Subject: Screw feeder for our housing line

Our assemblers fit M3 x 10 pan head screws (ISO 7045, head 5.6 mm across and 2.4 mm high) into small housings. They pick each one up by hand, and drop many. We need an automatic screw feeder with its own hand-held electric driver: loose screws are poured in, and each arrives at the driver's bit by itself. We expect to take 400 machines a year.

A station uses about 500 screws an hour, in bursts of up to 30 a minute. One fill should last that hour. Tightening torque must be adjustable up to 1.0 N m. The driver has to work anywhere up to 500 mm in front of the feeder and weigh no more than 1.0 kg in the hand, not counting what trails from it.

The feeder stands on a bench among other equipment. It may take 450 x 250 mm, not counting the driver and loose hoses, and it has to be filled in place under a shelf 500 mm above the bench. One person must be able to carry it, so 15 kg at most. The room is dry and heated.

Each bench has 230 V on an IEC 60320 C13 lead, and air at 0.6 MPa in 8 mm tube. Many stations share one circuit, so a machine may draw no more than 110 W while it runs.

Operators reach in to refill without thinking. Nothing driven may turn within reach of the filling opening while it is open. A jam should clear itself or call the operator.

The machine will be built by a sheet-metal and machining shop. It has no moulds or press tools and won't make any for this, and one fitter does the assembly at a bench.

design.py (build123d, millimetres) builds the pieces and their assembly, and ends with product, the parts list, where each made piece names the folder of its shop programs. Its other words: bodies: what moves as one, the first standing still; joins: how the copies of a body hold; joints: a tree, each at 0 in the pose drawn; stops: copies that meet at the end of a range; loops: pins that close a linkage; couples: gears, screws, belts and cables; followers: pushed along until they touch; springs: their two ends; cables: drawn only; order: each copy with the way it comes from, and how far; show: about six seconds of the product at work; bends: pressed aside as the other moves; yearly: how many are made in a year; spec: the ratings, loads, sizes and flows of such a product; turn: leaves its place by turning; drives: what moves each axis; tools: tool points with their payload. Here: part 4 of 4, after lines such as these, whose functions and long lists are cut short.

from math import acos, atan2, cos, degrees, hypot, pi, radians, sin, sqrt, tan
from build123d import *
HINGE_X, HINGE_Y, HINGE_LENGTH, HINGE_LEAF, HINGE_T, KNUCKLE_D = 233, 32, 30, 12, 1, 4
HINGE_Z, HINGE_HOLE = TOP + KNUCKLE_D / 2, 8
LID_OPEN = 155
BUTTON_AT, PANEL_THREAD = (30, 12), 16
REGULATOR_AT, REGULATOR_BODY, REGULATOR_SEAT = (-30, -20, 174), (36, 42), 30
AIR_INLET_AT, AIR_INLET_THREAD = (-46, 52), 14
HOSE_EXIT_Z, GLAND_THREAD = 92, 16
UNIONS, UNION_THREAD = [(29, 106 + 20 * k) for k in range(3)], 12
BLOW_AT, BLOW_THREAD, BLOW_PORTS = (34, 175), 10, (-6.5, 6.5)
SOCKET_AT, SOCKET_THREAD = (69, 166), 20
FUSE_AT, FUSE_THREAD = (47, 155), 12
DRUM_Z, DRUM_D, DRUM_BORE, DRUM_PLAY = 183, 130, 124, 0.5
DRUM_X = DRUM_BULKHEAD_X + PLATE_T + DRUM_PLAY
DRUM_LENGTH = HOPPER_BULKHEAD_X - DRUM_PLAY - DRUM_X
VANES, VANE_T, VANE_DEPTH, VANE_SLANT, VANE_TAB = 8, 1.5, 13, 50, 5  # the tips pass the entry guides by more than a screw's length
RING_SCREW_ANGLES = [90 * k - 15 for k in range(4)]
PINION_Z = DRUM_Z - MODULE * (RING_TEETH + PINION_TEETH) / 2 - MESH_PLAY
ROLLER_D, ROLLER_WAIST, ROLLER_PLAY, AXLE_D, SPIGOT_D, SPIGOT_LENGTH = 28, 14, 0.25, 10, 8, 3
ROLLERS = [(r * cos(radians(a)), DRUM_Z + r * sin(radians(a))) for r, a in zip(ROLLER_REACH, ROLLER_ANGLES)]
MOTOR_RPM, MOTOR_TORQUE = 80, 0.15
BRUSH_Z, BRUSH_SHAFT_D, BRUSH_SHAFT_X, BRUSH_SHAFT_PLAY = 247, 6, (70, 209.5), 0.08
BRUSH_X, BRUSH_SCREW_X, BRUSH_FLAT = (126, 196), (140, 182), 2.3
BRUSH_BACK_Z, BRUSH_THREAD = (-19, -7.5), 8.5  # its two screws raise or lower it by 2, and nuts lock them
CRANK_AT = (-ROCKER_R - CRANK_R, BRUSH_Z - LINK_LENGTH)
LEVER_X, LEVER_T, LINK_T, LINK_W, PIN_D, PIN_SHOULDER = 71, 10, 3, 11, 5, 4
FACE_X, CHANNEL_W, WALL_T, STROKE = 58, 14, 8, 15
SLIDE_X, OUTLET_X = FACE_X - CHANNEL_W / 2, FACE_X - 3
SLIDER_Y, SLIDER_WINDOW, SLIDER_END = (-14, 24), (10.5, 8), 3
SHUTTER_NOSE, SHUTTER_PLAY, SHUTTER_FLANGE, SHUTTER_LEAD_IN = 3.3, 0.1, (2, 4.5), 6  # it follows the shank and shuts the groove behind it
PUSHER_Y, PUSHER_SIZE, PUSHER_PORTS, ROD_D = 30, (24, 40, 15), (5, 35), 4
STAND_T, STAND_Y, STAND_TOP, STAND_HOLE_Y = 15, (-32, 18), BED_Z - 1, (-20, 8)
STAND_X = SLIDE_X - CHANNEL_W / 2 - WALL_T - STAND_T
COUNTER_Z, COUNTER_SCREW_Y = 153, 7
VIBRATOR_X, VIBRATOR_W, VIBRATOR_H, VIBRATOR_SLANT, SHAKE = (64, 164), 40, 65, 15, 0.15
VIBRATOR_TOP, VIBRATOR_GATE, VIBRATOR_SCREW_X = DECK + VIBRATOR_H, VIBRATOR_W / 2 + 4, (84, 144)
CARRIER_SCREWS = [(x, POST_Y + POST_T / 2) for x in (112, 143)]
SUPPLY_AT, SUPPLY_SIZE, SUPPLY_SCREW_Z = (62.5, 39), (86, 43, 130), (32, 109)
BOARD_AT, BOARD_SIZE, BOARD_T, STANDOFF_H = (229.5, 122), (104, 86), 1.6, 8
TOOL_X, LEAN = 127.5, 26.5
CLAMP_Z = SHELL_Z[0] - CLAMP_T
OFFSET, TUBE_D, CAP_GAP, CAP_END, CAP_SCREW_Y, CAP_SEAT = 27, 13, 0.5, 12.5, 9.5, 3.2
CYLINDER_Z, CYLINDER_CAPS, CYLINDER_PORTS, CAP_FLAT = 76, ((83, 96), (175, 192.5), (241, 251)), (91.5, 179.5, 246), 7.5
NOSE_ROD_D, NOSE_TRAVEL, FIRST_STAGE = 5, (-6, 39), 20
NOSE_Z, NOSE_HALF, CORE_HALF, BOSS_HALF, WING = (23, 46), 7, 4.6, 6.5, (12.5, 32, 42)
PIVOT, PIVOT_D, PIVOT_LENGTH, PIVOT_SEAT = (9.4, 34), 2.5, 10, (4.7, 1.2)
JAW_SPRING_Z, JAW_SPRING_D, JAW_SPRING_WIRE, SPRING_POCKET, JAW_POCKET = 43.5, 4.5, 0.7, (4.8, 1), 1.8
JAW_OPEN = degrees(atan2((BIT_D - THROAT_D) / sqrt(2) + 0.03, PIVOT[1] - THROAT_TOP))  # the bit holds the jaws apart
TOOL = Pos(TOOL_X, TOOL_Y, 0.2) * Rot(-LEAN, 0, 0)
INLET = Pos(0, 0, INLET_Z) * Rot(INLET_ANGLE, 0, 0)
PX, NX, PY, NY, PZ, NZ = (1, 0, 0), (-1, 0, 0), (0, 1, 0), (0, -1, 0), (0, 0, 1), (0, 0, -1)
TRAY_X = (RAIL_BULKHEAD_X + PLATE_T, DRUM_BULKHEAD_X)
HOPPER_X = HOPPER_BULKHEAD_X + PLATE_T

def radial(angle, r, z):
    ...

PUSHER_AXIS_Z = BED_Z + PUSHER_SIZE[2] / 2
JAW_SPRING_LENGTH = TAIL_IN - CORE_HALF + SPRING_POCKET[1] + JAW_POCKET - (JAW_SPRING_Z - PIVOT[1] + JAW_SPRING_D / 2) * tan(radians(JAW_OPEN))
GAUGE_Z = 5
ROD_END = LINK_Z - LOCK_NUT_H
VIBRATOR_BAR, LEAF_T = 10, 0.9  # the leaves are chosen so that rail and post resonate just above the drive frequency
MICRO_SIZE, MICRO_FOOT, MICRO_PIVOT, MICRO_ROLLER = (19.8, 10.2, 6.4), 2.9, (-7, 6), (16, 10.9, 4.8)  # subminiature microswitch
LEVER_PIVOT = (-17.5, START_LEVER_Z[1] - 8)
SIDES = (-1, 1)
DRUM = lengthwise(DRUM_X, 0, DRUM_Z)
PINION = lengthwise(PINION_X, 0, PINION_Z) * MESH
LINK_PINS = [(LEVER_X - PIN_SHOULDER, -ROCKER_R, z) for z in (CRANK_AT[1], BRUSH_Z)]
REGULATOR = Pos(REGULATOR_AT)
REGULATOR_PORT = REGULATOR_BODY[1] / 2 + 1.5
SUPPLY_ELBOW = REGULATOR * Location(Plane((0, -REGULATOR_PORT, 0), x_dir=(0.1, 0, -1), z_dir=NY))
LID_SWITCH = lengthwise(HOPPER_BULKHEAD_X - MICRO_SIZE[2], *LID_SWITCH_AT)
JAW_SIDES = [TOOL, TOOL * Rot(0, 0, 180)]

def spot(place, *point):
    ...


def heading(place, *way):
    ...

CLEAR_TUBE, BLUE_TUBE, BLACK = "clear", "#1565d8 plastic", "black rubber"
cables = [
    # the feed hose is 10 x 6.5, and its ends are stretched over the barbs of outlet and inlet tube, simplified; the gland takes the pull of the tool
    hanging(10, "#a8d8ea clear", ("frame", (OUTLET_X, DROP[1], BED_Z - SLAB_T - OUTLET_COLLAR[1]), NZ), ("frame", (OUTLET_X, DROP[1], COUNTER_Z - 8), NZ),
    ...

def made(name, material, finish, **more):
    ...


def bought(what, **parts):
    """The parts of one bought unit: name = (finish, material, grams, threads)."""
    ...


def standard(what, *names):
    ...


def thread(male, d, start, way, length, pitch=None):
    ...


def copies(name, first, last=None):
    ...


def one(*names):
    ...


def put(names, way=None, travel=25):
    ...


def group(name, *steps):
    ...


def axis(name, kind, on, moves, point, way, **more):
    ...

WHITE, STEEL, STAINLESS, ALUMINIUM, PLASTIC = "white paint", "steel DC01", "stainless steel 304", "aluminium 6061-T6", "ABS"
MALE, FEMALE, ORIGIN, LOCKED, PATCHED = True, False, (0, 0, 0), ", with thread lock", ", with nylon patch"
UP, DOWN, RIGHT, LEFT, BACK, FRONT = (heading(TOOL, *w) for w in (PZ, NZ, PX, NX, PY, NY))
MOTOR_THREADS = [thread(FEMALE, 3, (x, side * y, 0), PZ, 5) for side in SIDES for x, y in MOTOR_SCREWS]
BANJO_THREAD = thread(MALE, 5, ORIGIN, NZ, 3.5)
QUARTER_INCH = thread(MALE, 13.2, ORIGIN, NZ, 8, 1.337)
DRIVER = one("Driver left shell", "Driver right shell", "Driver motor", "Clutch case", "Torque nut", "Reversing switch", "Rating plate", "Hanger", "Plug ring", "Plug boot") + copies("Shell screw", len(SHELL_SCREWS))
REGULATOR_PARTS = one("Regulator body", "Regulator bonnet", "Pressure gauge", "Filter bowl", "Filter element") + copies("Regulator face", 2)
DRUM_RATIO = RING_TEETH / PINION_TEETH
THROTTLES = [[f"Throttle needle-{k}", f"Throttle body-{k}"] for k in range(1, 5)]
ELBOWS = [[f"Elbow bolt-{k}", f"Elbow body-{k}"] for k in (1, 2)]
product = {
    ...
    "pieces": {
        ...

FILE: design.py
        **made("Rail bulkhead", ALUMINIUM, "aluminium"), **made("Drum bulkhead", ALUMINIUM, "aluminium"), **made("Hopper bulkhead", ALUMINIUM, "aluminium"),
        **made("Drum guard", STAINLESS, "stainless steel"), **made("Return tray", STAINLESS, "stainless steel"), **made("Hopper", STAINLESS, "stainless steel"),
        **made("Top plate", STAINLESS, "stainless steel"), **made("Angle bracket", STAINLESS, "stainless steel"), **made("Drum shell", STAINLESS, "stainless steel"), **made("Drum vane", STAINLESS, "stainless steel"),
        **made("Drum rim", STAINLESS, "stainless steel"), **made("Gear ring", "acetal (POM)", "white plastic"), **made("Pinion", "brass C360", "brass"),
        **made("Roller", "acetal (POM)", "white plastic"), **made("Roller axle", "stainless steel 303", "stainless steel"),
        **made("Brush shaft", "stainless steel 420", "stainless steel"), **made("Tie rod", "stainless steel 303", "stainless steel"),
        **made("Crank", ALUMINIUM, "aluminium"), **made("Rocker", ALUMINIUM, "aluminium"), **made("Brush link", "brass C260", "brass"),
        **made("Rail carrier", STAINLESS, "stainless steel"), **made("Gap shim", STAINLESS, "stainless steel"), **made("Rail plate", "stainless steel 420", "stainless steel"),
        **made("Entry guide", STAINLESS, "stainless steel"), **made("Hold down", STAINLESS, "stainless steel"), **made("Rail post", ALUMINIUM, "aluminium"),
        **made("Separator stand", ALUMINIUM, "aluminium"), **made("Separator mount", ALUMINIUM, "aluminium"), **made("Shutter", "brass C360", "brass"),
        **made("Bottom plate", "stainless spring steel 301", "stainless steel"), **made("Separator cover", "brass C360", "brass"),
        **made("Slider", "tool steel O1", "blackened steel"), **made("Pickup block", "tool steel O1", "blackened steel"), **made("Hose outlet", "stainless steel 303", "stainless steel"),
        **made("Clamp", ALUMINIUM, "aluminium"), **made("Clamp cap", ALUMINIUM, "aluminium"), **made("Link plate", ALUMINIUM, "aluminium"),
        **made("Nose body", "stainless steel 303", "stainless steel"), **made("Inlet tube", "stainless steel 303", "stainless steel"), **made("Jaw", "stainless steel 420", "stainless steel"),

        **made("Jaw spring", STAINLESS, "stainless steel"), **made("Controller", "FR4", "green plastic"),
        **made("Rod spring", STAINLESS, "stainless steel", flexible=True),  # a coil of spring-hard wire that rides on the rod nut, with its upper end free
        **standard("ISO7045 M4x10", "Foot screw", "Plate screw"), **standard("ISO4762 M4x12", "Pinch screw"), **standard("ISO4762 M4x12" + LOCKED, "Base screw"),
        **standard("ISO4762 M4x16" + LOCKED, "Carrier screw", "Stand screw"), **standard("ISO4762 M4x25" + LOCKED, "Mount screw"), **standard("ISO4762 M3x10", "Manifold screw"),
        **standard("ISO4762 M3x16" + PATCHED, "Brush screw", "Post screw"), **standard("ISO7045 M3x6" + PATCHED, "Lid screw"),
        **standard("ISO4762 M3x12", "Supply screw", "Sensor screw"), **standard("ISO4762 M3x16", "Rail bolt", "Cap screw"), **standard("ISO4762 M3x20" + LOCKED, "Cylinder screw"),
        **standard("ISO4762 M3x25", "Cover screw"), **standard("ISO4762 M2x10", "Switch screw"), **standard("ISO4762 M3x20", "Counter screw"),
        **standard("ISO7045 M3x8", "Hinge screw", "Bracket screw"), **standard("ISO7045 M3x6", "Board screw", "Guard screw", "Top screw"), **standard("ISO7045 M3x4", "Wall screw"),
        **standard("ISO7380 M3x6" + LOCKED, "Ring screw"), **standard("ISO10642 M4x12", "Axle screw"), **standard("ISO10642 M3x12" + LOCKED, "Motor screw"), **standard("ISO10642 M3x16", "Tie screw"),
        **standard("ISO4026 M3x4" + LOCKED, "Pinion set screw", "Neck set screw"), **standard("ISO4026 M3x3" + LOCKED, "Inlet set screw"),
        **standard("ISO4026 M3x6" + LOCKED, "Block set screw"), **standard("ISO4026 M4x6" + LOCKED, "Lever set screw"),
        **standard("ISO4035 M3", "Brush nut"), **standard("ISO4032 M4" + LOCKED, "Slider nut"), **standard("ISO10511 M3", "Rail nut", "Hinge nut"), **standard("ISO10511 M4", "Earth nut"),
        **standard("ISO7040 M5", "Rod nut"), **standard("ISO2338 4x12", "Dowel"), **standard("GLAND M16", "Hose gland"),
        **bought("heavy washer DIN 7349 for M4", Stand_washer=("zinc steel", "steel", 1.2)),
        **standard("CLINCH M4", "Clinch nut"), **standard("STUD M4x12", "Earth stud"), **standard("DIN6799 5", "Shaft clip"),
        **bought("pan head screw JIS B1111 M4x6", Panel_screw=("chrome", "steel", 1.2, thread(MALE, 4, ORIGIN, NZ, 6))),
        **bought("shoulder screw 5 x 4, M4, with thread lock", Link_pin=("stainless steel", "stainless steel", 2, thread(MALE, 4, (0, 0, -PIN_SHOULDER), NZ, 6))),
        **bought("shoulder screw 2.5 x 10, M2, with thread lock", Jaw_pin=("stainless steel", "stainless steel", 0.7, thread(MALE, 2, (0, 0, -PIVOT_LENGTH), NZ, 3))),
        **bought("hexagon standoff M3 x 8, male and female", Standoff=("brass", "brass", 1.4, thread(MALE, 3, ORIGIN, NZ, 6), thread(FEMALE, 3, (0, 0, STANDOFF_H), NZ, 6))),
        **bought("panel nut M16 x 1", Panel_nut=("chrome", "brass", 2.4, thread(FEMALE, PANEL_THREAD, ORIGIN, PZ, 2.5, 1))),
        **bought("panel nut M14 x 1", Inlet_elbow_nut=("chrome", "brass", 2.4, thread(FEMALE, AIR_INLET_THREAD, ORIGIN, PZ, 3, 1))),
        **bought("panel nut M12 x 1", Union_nut=("chrome", "brass", 1.4, thread(FEMALE, UNION_THREAD, ORIGIN, PZ, 3, 1))),
        **bought("fuse holder's nut M12 x 1", Fuse_nut=("black plastic", "PA6", 0.2, thread(FEMALE, FUSE_THREAD, ORIGIN, PZ, 3, 1))),
        **bought("panel nut M10 x 1", Throttle_nut=("chrome", "brass", 1.7, thread(FEMALE, BLOW_THREAD, ORIGIN, PZ, 3, 1))),
        **bought("panel nut M20 x 1", Socket_nut=("chrome", "brass", 3.5, thread(FEMALE, SOCKET_THREAD, ORIGIN, PZ, 3, 1))),
        **bought("lock nut M16 x 1.5", Gland_nut=("black plastic", "PA6", 0.7, thread(FEMALE, GLAND_THREAD, ORIGIN, PZ, 4, 1.5))),
        **bought("panel nut M30 x 1.5", Regulator_nut=("black plastic", "acetal", 5, thread(FEMALE, 30, ORIGIN, PZ, 8, 1.5))),
        **bought("sintered bronze flange bush 6 x 10 x 8", Bush=("bronze", "sintered bronze", 3.5)),
        **bought("sintered bronze bush 5 x 7 x 8", Bit_bush=("bronze", "sintered bronze", 1)),
        **bought("rubber foot 35 x 30 with steel washer", Foot=(BLACK, "rubber", 26)),
        **bought("rubber grommet 20 x 14, for an 8 mm wall", Harness_grommet=(BLACK, "rubber", 3)),
        **bought("push-in blanking plug 4 mm", Blanking_plug=("white plastic", "PP", 0.3)),
        **bought("sealed microswitch with roller lever and leads, 30 V 2 A", Lid_switch=("black plastic", "PBT", 2), Lid_switch_lever=("stainless steel", "stainless steel", 0.3)),
        **bought("ring terminal M4", Earth_lug=("tin", "copper", 1)),
        **bought("stainless butt hinge 30 x 24", Hinge_fixed_leaf=("stainless steel", "stainless steel", 4.5), Hinge_moving_leaf=("stainless steel", "stainless steel", 3.5)),
        **bought("snap-in rocker switch 250 V 6 A", Power_switch=("black plastic", "PA6", 4), Switch_rocker=("#e01408 plastic", "PC", 1)),
        **bought("push button 16 mm, 24 V 1 A", Feed_button=("#6fa9bf plastic", "stainless steel", 12, thread(MALE, PANEL_THREAD, ORIGIN, NZ, 12, 1))),
        **bought("self-adhesive panel with LED display and three keys, TM1637, 5 V", Keypad=("#2a6aa8 plastic", "PET", 1), Display=("#17506b plastic", "PC", 9)),
        **bought("snap-in mains inlet IEC C14 with 2 A fuse", Mains_inlet=("black plastic", "PA6", 16)),
        **bought("round socket GX20, 4 poles, 10 A", Driver_socket=("chrome", "zinc", 22, thread(MALE, SOCKET_THREAD, ORIGIN, NZ, 8, 1))),
        **bought("panel fuse holder 10 A, with a slow 5 A fuse", Fuse_holder=("black plastic", "PA6", 6, thread(MALE, FUSE_THREAD, ORIGIN, NZ, 10, 1))),
        **bought("enclosed power supply 230 V to 24 V 10.5 A", Power_supply=("aluminium", "aluminium", 600, *(thread(FEMALE, 3, (0, 0, z), PX, 5) for z in SUPPLY_SCREW_Z))),
        **bought("filter-regulator G1/4 with gauge and backflow, 10 bar",
                 Regulator_body=("#9a9a94 paint", "aluminium", 130, *(thread(FEMALE, 13.2, (0, side * REGULATOR_PORT, 0), (0, -side, 0), 11, 1.337) for side in SIDES),
                                 thread(FEMALE, 9.7, (-REGULATOR_BODY[0] / 2, 0, GAUGE_Z), PX, 6, 0.907), thread(FEMALE, 32, (0, 0, -22), PZ, 8, 1.5),
                                 thread(FEMALE, 8, (0, 0, -14), PZ, 7, 1), thread(FEMALE, 32, (0, 0, 25), NZ, 6, 1.5)),
                 Regulator_face=("#0a2a9a plastic", PLASTIC, 5), Regulator_bonnet=("black plastic", "acetal", 45, thread(MALE, 30, (0, 0, REGULATOR_SEAT), PZ, 12, 1.5), thread(MALE, 32, (0, 0, 25), NZ, 5, 1.5)),
                 Pressure_gauge=("#0a0e28 plastic", PLASTIC, 12, thread(MALE, 9.7, ORIGIN, NZ, 9, 0.907)), Filter_bowl=("#7cc0dc clear", "PC", 20, thread(MALE, 32, (0, 0, -22), PZ, 7, 1.5)),
                 Filter_element=("white plastic", "HDPE", 6, thread(MALE, 8, (0, 0, -14), PZ, 6, 1))),
        **bought("push-in elbow G1/4 for 8 mm tube", Supply_elbow=("white plastic", "PBT", 20, QUARTER_INCH)),
        **bought("3/2 hand valve with vent, G1/4 to 8 mm tube", Hand_valve=("black plastic", "PBT", 40, QUARTER_INCH)),
        **bought("push-in bulkhead elbow 45 degrees, 8 to 6 mm tube", Inlet_elbow=("white plastic", "PBT", 14, thread(MALE, AIR_INLET_THREAD, ORIGIN, NZ, 8, 1))),
        **bought("push-in bulkhead union for 4 mm tube", Bulkhead_union=("chrome", "brass", 14, thread(MALE, UNION_THREAD, ORIGIN, NZ, 16, 1))),
        **bought("panel throttle for 4 mm tube", Blow_throttle=("chrome", "brass", 24, thread(MALE, BLOW_THREAD, ORIGIN, PZ, 7, 1))),
        **bought("banjo throttle M5 for 4 mm tube", Throttle_needle=("chrome", "brass", 6, BANJO_THREAD), Throttle_body=("white plastic", "PBT", 2)),
        **bought("banjo elbow M5 for 4 mm tube", Elbow_bolt=("chrome", "brass", 4, BANJO_THREAD), Elbow_body=("white plastic", "PBT", 2)),
        **bought("valve island with four 5/2 solenoid valves 24 V 0.6 W", Valve_manifold=("aluminium", "aluminium", 95), Solenoid_valve=("#d8d8d0 plastic", "PBT", 55)),
        **bought("air cylinder, 10 mm bore, 15 mm stroke",
                 Separator_cylinder=("aluminium", "aluminium", 36, *(thread(FEMALE, 5, (0, y, PUSHER_SIZE[2] / 2), NZ, 4) for y in PUSHER_PORTS)),
                 Separator_rod=("chrome", "stainless steel", 6, thread(MALE, ROD_D, (0, SLIDER_Y[1] - PUSHER_Y - 7, 0), PY, 13))),
        **bought("two-stage air cylinder, 10 mm bore, 5 mm rod, 45 mm stroke, first stage 20 mm",
                 Nose_cylinder=("stainless steel", "stainless steel", 75, *(thread(FEMALE, 5, (CAP_FLAT, 0, z), NX, 4) for z in CYLINDER_PORTS)),
                 Nose_rod=("chrome", "stainless steel", 16, thread(MALE, NOSE_ROD_D, (0, 0, ROD_END), PZ, 22))),
        **bought("gear motor 37 mm with 56:1 gearbox, 24 V 4 W, 80 rpm, 0.15 N m",
                 Drum_motor=("zinc steel", "steel", 185, *MOTOR_THREADS), Drum_motor_shaft=("steel", "steel", 8), Brush_motor=("zinc steel", "steel", 185, *MOTOR_THREADS), Brush_motor_shaft=("steel", "steel", 8)),
        **bought("electromagnetic linear vibrator, actuator 24 V 7 W",
                 Vibrator_base=("dark grey paint", "steel", 850, *(thread(FEMALE, 4, (x, 0, 0), PZ, 11) for x in VIBRATOR_SCREW_X)),
                 Vibrator_top=("aluminium", "aluminium", 135, *(thread(FEMALE, 4, (x, y, VIBRATOR_H), NZ, 8.5) for x, y in CARRIER_SCREWS))),
        **bought("nylon strip brush 70 x 34", Brush_back=("white plastic", "aluminium", 13, *(thread(FEMALE, 3, (x, 0, BRUSH_BACK_Z[1]), NZ, BRUSH_THREAD) for x in BRUSH_SCREW_X)), Bristles=("white plastic", "PA6", 4)),
        **bought("optical fork sensor 15 mm, 5 V, NPN", Rail_sensor=("black plastic", "PC", 6)),
        **bought("optical ring sensor 10 mm, 5 V, NPN", Count_sensor=("black plastic", "PC", 10, *(thread(FEMALE, 3, (STAND_X + STAND_T - OUTLET_X, side * COUNTER_SCREW_Y, 0), PX, 6) for side in SIDES))),
        **bought("electric screwdriver with brushless motor, planetary gearbox, clutch and cord, 24 V 70 W, 1000 rpm, 1.2 N m",
                 Driver_left_shell=("#4f82dc plastic", PLASTIC, 42), Driver_right_shell=("#4f82dc plastic", PLASTIC, 42), Driver_motor=("steel", "steel", 235), Clutch_case=("black plastic", "steel", 95),
                 Torque_nut=("black plastic", "PA6", 12), Driver_spindle=("chrome", "steel", 75), Start_lever=("#25252b plastic", PLASTIC, 4), Reversing_switch=("#d06a28 plastic", PLASTIC, 1),
                 Rating_plate=("#ece8e4 plastic", "PC", 0.3), Shell_screw=("chrome", "steel", 0.1), Hanger=("chrome", "spring steel", 4), Plug_ring=("chrome", "zinc", 14), Plug_boot=(BLACK, "PVC", 9)),
        **bought("screwdriver bit PH1, 5 x 125, 6.35 hexagon shank", Bit=("steel", "tool steel", 21)),
    },
    "bodies": {
        "frame": ["Base-1"],
        "lid": ["Lid-1", *copies("Hinge moving leaf", 2), *copies("Lid screw", 4), "Lid strip-1"],
        "switch lever": ["Lid switch lever-1"],
        "drum": [*one("Drum shell", "Gear ring"), *copies("Drum rim", 2), *copies("Drum vane", VANES), *copies("Ring screw", 4)],
        "pinion": one("Pinion", "Drum motor shaft", "Pinion set screw"),
        **{f"roller {k}": [f"Roller-{k}"] for k in range(1, 5)},
        "crank": one("Crank", "Brush motor shaft", "Lever set screw", "Link pin"),
        "link": ["Brush link-1"],
        "brush": [*one("Brush shaft", "Rocker", "Brush back", "Bristles"), "Lever set screw-2", "Link pin-2", *copies("Shaft clip", 2), *copies("Brush screw", 2), *copies("Brush nut", 2)],
        "rail": [*one("Vibrator top", "Rail post", "Rail carrier", "Gap shim", "Hold down"), *copies("Carrier screw", 2), *copies("Post screw", 2), *copies("Rail plate", 2), *copies("Entry guide", 2),
                 *copies("Rail bolt", 4), *copies("Rail nut", 4)],
        "slider": [*one("Slider", "Shutter", "Pickup block", "Block set screw", "Separator rod"), *copies("Slider nut", 2)],
        "tool": [*DRIVER, *one("Clamp", "Pinch screw", "Clamp cap", "Nose cylinder"), *copies("Cap screw", 2), *THROTTLES[2], *THROTTLES[3], *ELBOWS[0]],
        "lever": ["Start lever-1"],
        "spindle": one("Driver spindle", "Bit"),
        "nose": [*one("Nose rod", "Rod spring", "Link plate", "Nose body", "Bit bush", "Neck set screw", "Inlet tube", "Inlet set screw"), *copies("Rod nut", 2), *copies("Jaw pin", 2), *copies("Jaw spring", 2)],
        "right jaw": ["Jaw-1"],
        "left jaw": ["Jaw-2"],
    },
    "joins": [
        *[[nut, "Control cover-1", "press"] for nut in copies("Clinch nut", 4) + copies("Clinch nut", 13, 14)],
        *[[nut, "Hopper cover-1", "press"] for nut in copies("Clinch nut", 5, 12)],
        *[[vane, rim, "weld"] for vane in copies("Drum vane", VANES) for rim in copies("Drum rim", 2)],  # TIG, in the slots; the shell takes no heat
        *[[dowel, "Base-1", "press"] for dowel in copies("Dowel", 4)],
        ["Earth stud-1", "Base-1", "press"], ["Earth stud-2", "Rear panel-1", "press"], ["Earth stud-3", "Control cover-1", "press"], ["Earth stud-4", "Socket plate-1", "press"],
        ["Earth stud-5", "Front panel-1", "press"], ["Earth stud-6", "Hopper cover-1", "press"], ["Earth stud-7", "Base-1", "press"],
        ["Bush-1", "Rail bulkhead-1", "press"], ["Bush-2", "Drum bulkhead-1", "press"], ["Hose outlet-1", "Separator mount-1", "press"],
        ["Bit bush-1", "Nose body-1", "press"],
        ["Power switch-1", "Control cover-1", "snap"], ["Mains inlet-1", "Socket plate-1", "snap"], ["Harness grommet-1", "Rail bulkhead-1", "snap"],
        ["Keypad-1", "Control cover-1", "glue"],  # self-adhesive
        *[[f"Blanking plug-{k}", f"Solenoid valve-{2 * k}", "press"] for k in (1, 2)],  # held by the collet of the port
        ["Display-1", "Keypad-1", "glue"], ["Bristles-1", "Brush back-1", "crimp"], *[[face, "Regulator body-1", "snap"] for face in copies("Regulator face", 2)],
        ["Clamp-1", "Clutch case-1", "clamp"], ["Clamp cap-1", "Nose cylinder-1", "clamp"],
        ["Bit-1", "Driver spindle-1", "snap"],  # the chuck's ball catch
    ],
    "joints": [
        axis("lid", "hinge", "frame", "lid", (HINGE_X, HINGE_Y, HINGE_Z), NY, range=[0, LID_OPEN], holds_by="hand"),
        axis("lid switch", "hinge", "frame", "switch lever", spot(LID_SWITCH, *MICRO_PIVOT, MICRO_SIZE[2] / 2), PX, range=[0, 10]),  # lifted by the switch's own spring
        axis("pinion", "hinge", "frame", "pinion", (HOPPER_X, 0, PINION_Z), NX),
        axis("drum", "hinge", "frame", "drum", (DRUM_X + DRUM_LENGTH / 2, 0, DRUM_Z), PX),
        *[axis(f"roller {k}", "hinge", "frame", f"roller {k}", (DRUM_X + DRUM_LENGTH / 2, y, z), NX) for k, (y, z) in enumerate(ROLLERS, 1)],
        axis("crank", "hinge", "frame", "crank", (TRAY_X[0], *CRANK_AT), NX),
        axis("link", "hinge", "crank", "link", (LEVER_X - PIN_SHOULDER / 2, *LINK_PINS[0][1:]), PX),
        axis("brush", "hinge", "frame", "brush", (sum(TRAY_X) / 2, 0, BRUSH_Z), PX),
        # the rail has no guide: it swings on the vibrator's two leaf springs
        axis("rail", "slide", "frame", "rail", (sum(VIBRATOR_X) / 2, 0, VIBRATOR_TOP - VIBRATOR_BAR / 2), (-cos(radians(VIBRATOR_SLANT)), 0, sin(radians(VIBRATOR_SLANT))), range=[-SHAKE, SHAKE]),
        axis("separator", "slide", "frame", "slider", (SLIDE_X, PUSHER_Y, PUSHER_AXIS_Z), NY, range=[0, STROKE]),
        # the tool is free in the hand, as far as its hose reaches
        axis("tool", "turn-slide", "frame", "tool", spot(TOOL, 0, 0, 0), (0, -0.6, 0.8), about=list(PX), range={"slide": [0, 110], "turn": [0, LEAN]}, loose=True, holds_by="hand"),
        axis("lever", "hinge", "tool", "lever", spot(TOOL, 0, *LEVER_PIVOT), RIGHT, range=[0, 3], holds_by="hand"),  # a spring in the driver returns it
        axis("bit", "hinge", "tool", "spindle", spot(TOOL, 0, 0, CLAMP_Z), DOWN),
        axis("nose", "slide", "tool", "nose", spot(TOOL, OFFSET, 0, CYLINDER_CAPS[0][0]), DOWN, range=list(NOSE_TRAVEL), after={"tool.slide": 110}),
        *[axis(f"{name} jaw", "hinge", "nose", f"{name} jaw", spot(side, PIVOT[0], 0, PIVOT[1]), heading(side, *NY), range=[-JAW_OPEN, 3]) for name, side in zip(("right", "left"), JAW_SIDES)],
    ],
    "stops": [{"joint": "lid", "at": LID_OPEN, "between": ["Lid screw-1", "Hinge screw-1"]}],
    "loops": [{"between": ["link", "brush"], "at": [LEVER_X - PIN_SHOULDER / 2, *LINK_PINS[1][1:]], "axis": list(PX)}],
    "couples": [
        {"follows": "drum", "drive": "pinion", "ratio": 1 / DRUM_RATIO, "between": ["Gear ring-1", "Pinion-1"]},
        *[{"follows": f"roller {k}", "drive": "drum", "ratio": DRUM_D / ROLLER_D, "between": [f"Roller-{k}", "Drum shell-1"], "friction": True} for k in (1, 2)],
    ],
    "followers": [*({"joint": f"{name} jaw", "between": [f"Jaw-{k}", "Bit-1"], "toward": -1} for k, name in enumerate(("right", "left"), 1)),
                  {"joint": "lid switch", "between": ["Lid switch lever-1", "Lid-1"], "toward": 1}],
    "springs": [{"copy": f"Jaw spring-{k}", "from": ["nose", spot(side, CORE_HALF - SPRING_POCKET[1], 0, JAW_SPRING_Z)], "to": [f"{name} jaw", spot(side, CORE_HALF - SPRING_POCKET[1] + JAW_SPRING_LENGTH, 0, JAW_SPRING_Z)]}
                for k, (name, side) in enumerate(zip(("right", "left"), JAW_SIDES), 1)],
    "bends": [["Rod spring-1", "Nose cylinder-1"]],
    "drives": [
        {"joint": "pinion", "by": one("Drum motor", "Drum motor shaft"), "rated": MOTOR_TORQUE, "peak": 3 * MOTOR_TORQUE, "speed": 6 * MOTOR_RPM},
        {"joint": "crank", "by": one("Brush motor", "Brush motor shaft"), "rated": MOTOR_TORQUE, "peak": 3 * MOTOR_TORQUE, "speed": 6 * MOTOR_RPM},
        {"joint": "rail", "by": one("Vibrator base", "Vibrator top"), "rated": 20, "peak": 40, "speed": 90},
        {"joint": "separator", "by": one("Separator cylinder", "Separator rod"), "rated": 33, "peak": 47, "speed": 150},
        {"joint": "nose", "by": one("Nose cylinder", "Nose rod"), "rated": 33, "peak": 47, "speed": 300},
        {"joint": "bit", "by": one("Driver motor", "Driver spindle"), "rated": 0.45, "peak": 1.2, "speed": 6000, "brake": True},
    ],
    "tools": [{"on": "Bit-1", "at": spot(TOOL, 0, 0, 0), "payload_kg": 0.001}],
    "cables": cables,
    "order": [  # clinch nuts and earth studs are pressed in before the coating, and masked
        put("Base-1"), put(["Earth stud-1", "Earth stud-7"], NZ), put(["Earth lug-1", "Earth lug-7"], PZ), put(["Earth nut-1", "Earth nut-7"], PZ),
        put(copies("Foot", 4), NZ), put(copies("Foot screw", 4), NZ, 40),
        put(one("Vibrator base", "Vibrator top"), PZ), put(copies("Base screw", 7, 8), NZ),
        put(["Valve manifold-1", *copies("Solenoid valve", 4)], PZ), put(copies("Manifold screw", 2), PZ, 50), put(copies("Blanking plug", 2), PZ),
        put("Rail post-1", PZ), put(copies("Carrier screw", 2), PZ),
        group("rail", put("Rail carrier-1"), put("Gap shim-1", PY), put("Rail plate-1", NY), put("Rail plate-2", PY), put("Entry guide-1", NY), put("Entry guide-2", PY), put("Hold down-1", PY),
              put(copies("Rail bolt", 4), NY), put(copies("Rail nut", 4), PY)),
        put("@rail", PZ), put(copies("Post screw", 2), PY),
        group("brush drive", put("Rail bulkhead-1"), put("Bush-1", PX), put("Harness grommet-1", PX), put(one("Brush motor", "Brush motor shaft"), PX), put(copies("Motor screw", 4, 6), NX),
              put("Power supply-1", PX), put(copies("Supply screw", 2), NX), put(copies("Angle bracket", 2) + copies("Angle bracket", 9, 10), PX), put(copies("Bracket screw", 2) + copies("Bracket screw", 9, 10), PX)),
        put("@brush drive", PZ, 200), put(copies("Dowel", 2), NZ), put(copies("Base screw", 2), NZ),
        put("Return tray-1", PX, 170),
        group("drum", put("Drum shell-1"), put("Drum rim-1", NX), put(copies("Drum vane", VANES), PX, 45), put("Drum rim-2", PX), put("Gear ring-1", PX, 45),
              *[put(screw, heading(DRUM, *radial(a, 1, 0))) for screw, a in zip(copies("Ring screw", 4), RING_SCREW_ANGLES)]),
        group("drum drive", put("Hopper bulkhead-1"), put(one("Drum motor", "Drum motor shaft"), PX), put(copies("Motor screw", 3), NX), put("Pinion-1", NX), put("Pinion set screw-1", heading(PINION, *PX)),
              put("Drum guard-1", PZ), put(copies("Guard screw", 2), PX), put(one("Lid switch", "Lid switch lever"), PZ), put(copies("Switch screw", 2), NX)),
        group("drum unit", put("Drum bulkhead-1"), put("Bush-2", NX), put("Tie rod-1", NX), put("Tie screw-2", PX), put(copies("Angle bracket", 3, 4) + copies("Angle bracket", 11, 12), NX), put(copies("Bracket screw", 3, 4) + copies("Bracket screw", 11, 12), NX),
              *[step for k in (1, 2) for step in (put(f"Roller axle-{k}", PX), put(f"Axle screw-{k}", NX), put(f"Roller-{k}", PX, 50))], put("@drum", PZ, 100),
              *[step for k in (3, 4) for step in (put(f"Roller-{k}", PZ), put(f"Roller axle-{k}", PX, 50), put(f"Axle screw-{k}", NX))],
              put("@drum drive", PX, 40), put(copies("Axle screw", 5, 8), PX), put(copies("Angle bracket", 5, 8), PX), put(copies("Bracket screw", 5, 8), PX)),
        put("@drum unit", PX, 170), put(copies("Dowel", 3, 4), NZ), put(copies("Base screw", 3, 6), NZ), put("Tie screw-1", NX),
        put("Hopper-1", PX, 90), put(copies("Wall screw", 8)[::2], NY), put(copies("Wall screw", 8)[1::2], PY),
        put("Rail sensor-1", PZ), put(copies("Sensor screw", 2), NX),
        put("Brush shaft-1", NX, 150), put(copies("Shaft clip", 2), PZ), put(one("Brush back", "Bristles"), NY, 15), put(copies("Brush nut", 2), NY, 15), put(copies("Brush screw", 2), PZ),
        put("Rocker-1", NX), put("Lever set screw-2", PZ), put("Crank-1", NX), put("Lever set screw-1", NY), put("Brush link-1", NX), put(copies("Link pin", 2), NX),
        group("slider", put(one("Separator cylinder", "Separator rod")), put("Slider nut-1", NY), put("Shutter-1", NY), put("Slider-1", NY), {"put": ["Slider nut-2"], "path": [[0, -4.4, 0], [0, 0, 20]]},
              put("Pickup block-1", PZ), put("Block set screw-1", NY)),
        group("separator", put("Separator mount-1"), put("Hose outlet-1", NZ), put("Bottom plate-1", PZ), {"put": ["@slider"], "path": [[0, SHUTTER_LEAD_IN, 0], [0, 0, 30]]}, put(copies("Cylinder screw", 2), PZ),
              put("Separator cover-1", PZ), put(copies("Cover screw", 4), PZ, 30), *[put(parts, PZ) for parts in (*THROTTLES[:2], ELBOWS[1])],
              put("Separator stand-1", NX), put(copies("Stand washer", 3, 4), NX), put(copies("Mount screw", 2), NX, 30), put("Count sensor-1", PX), put(copies("Counter screw", 2), NX)),
        put("@separator", NX, 70), put(copies("Stand washer", 2), NZ), put(copies("Stand screw", 2), NZ),  # tightened with a feeler gauge at the rail's end
        group("socket plate", put("Socket plate-1"), put("Earth stud-4", PY), put("Earth lug-4", NY), put("Earth nut-4", NY), put("Blow throttle-1", NY), put("Throttle nut-1", PY),
              put([*copies("Bulkhead union", 3), *one("Driver socket", "Fuse holder", "Mains inlet", "Hose gland")], PY, 35), put([*copies("Union nut", 3), *one("Socket nut", "Fuse nut", "Gland nut")], NY, 30)),
        put("@socket plate", PY, 40), put(copies("Plate screw", 2), PY),  # all is piped and wired now, in the open
        put(copies("Standoff", 4), NY), put("Controller-1", NY), put(copies("Board screw", 4), NY),
        group("control cover", put("Control cover-1"), put(copies("Clinch nut", 2), PY), put(copies("Clinch nut", 3, 4), NY), put(copies("Clinch nut", 13, 14), PX),
              put(one("Power switch", "Switch rocker"), PZ), put("Feed button-1", PZ, 30), put("Panel nut-1", NZ), put(one("Keypad", "Display"), PZ),
              put("Earth stud-3", NX), put("Earth lug-3", PX), put("Earth nut-3", PX), put("Inlet elbow-1", NX), put("Inlet elbow nut-1", PX), put("Regulator bracket-1", NX), put(copies("Panel screw", 17, 18), NX),
              put(REGULATOR_PARTS, NZ, 50), put("Regulator nut-1", PZ, 50), put("Supply elbow-1", NY), put("Hand valve-1", PY)),
        group("hopper cover", put("Hopper cover-1"), put(copies("Clinch nut", 5, 8), PY), put(copies("Clinch nut", 9, 12), NY), put("Lid-1", PZ),
              *[put([f"Hinge fixed leaf-{k}", f"Hinge moving leaf-{k}"], PZ) for k in (1, 2)], put("Lid strip-1", NZ), put(copies("Hinge screw", 4) + copies("Lid screw", 4), PZ), put(copies("Hinge nut", 4), NZ), put("Earth stud-6", PX)),
        group("rear panel", put("Rear panel-1"), put("Earth stud-2", PY), put("Earth lug-2", NY), put("Earth nut-2", NY)),
        put("@rear panel", PY, 35), put(copies("Panel screw", 15, 16), PY),
        put("@control cover", NX, 110), put(copies("Panel screw", 9, 10), PY), {"put": ["@hopper cover"], "path": [[0, 0, 6], [150, 0, 0]]}, put(copies("Panel screw", 11, 14), PY),
        put("Earth lug-6", NX), put("Earth nut-6", NX), put("Top plate-1", PZ), put(copies("Top screw", 4), PZ),
        group("front panel", put("Front panel-1"), put("Earth stud-5", NY), put("Earth lug-5", PY), put("Earth nut-5", PY)),
        put("@front panel", NY), put(copies("Panel screw", 8), NY),  # last, when the cover's leads are plugged into the controller
        group("nose", put("Nose body-1"), put("Bit bush-1", UP), put("Jaw spring-1", RIGHT), put("Jaw spring-2", LEFT), put("Jaw-1", RIGHT), put("Jaw-2", LEFT), put(copies("Jaw pin", 2), FRONT),
              put("Link plate-1", UP), put("Neck set screw-1", FRONT), put("Inlet tube-1", heading(TOOL * INLET, *PZ)), put("Inlet set screw-1", heading(TOOL * INLET, *NY))),
        group("tool", put([*DRIVER, *one("Driver spindle", "Start lever")]), put("Clamp-1", DOWN, 70), put("Pinch screw-1", BACK), put("Bit-1", DOWN, 30),
              put(one("Nose cylinder", "Nose rod"), RIGHT), put("Clamp cap-1", RIGHT), put(copies("Cap screw", 2), RIGHT),
              *[put(parts, RIGHT) for parts in (*THROTTLES[2:], ELBOWS[0])],
              put("Rod spring-1", DOWN, 35), put("Rod nut-1", DOWN), put("@nose", DOWN, 70), put("Rod nut-2", DOWN)),
        put("@tool", (0, -0.6, 0.8), 60),
    ],
    "show": [
        {"move": {"lid": 110}, "seconds": 0.8},
        {"move": {"lid": 0, "tool.slide": 110, "crank": 360, "rail": SHAKE}, "seconds": 1},
        {"move": {"tool.turn": LEAN, "nose": NOSE_TRAVEL[1], "pinion": 400, "crank": 720, "rail": -SHAKE}, "seconds": 1},
        {"move": {"separator": STROKE, "pinion": 700, "crank": 1080, "rail": SHAKE}, "seconds": 0.7},
        {"move": {"separator": 0, "nose": NOSE_TRAVEL[1] - FIRST_STAGE, "pinion": 1000, "crank": 1440, "rail": -SHAKE}, "seconds": 0.7},
        {"move": {"lever": 3, "bit": 1440, "nose": 0, "pinion": 1500, "crank": 1800, "rail": SHAKE}, "seconds": 1.2},
        {"move": {"lever": 0, "nose": NOSE_TRAVEL[1], "pinion": 1800, "crank": 2160, "rail": 0}, "seconds": 0.7},
    ],
    "spec": {
        "grams": 12700,
        "volts": 230,
        "watts": 110,
        "flows": [{"of": "air", "bar": 6, "in": spot(REGULATOR, 0, REGULATOR_PORT + 36, 0), "out": spot(SUPPLY_ELBOW, 20, 0, 18), "bore": 4}],
    },
}
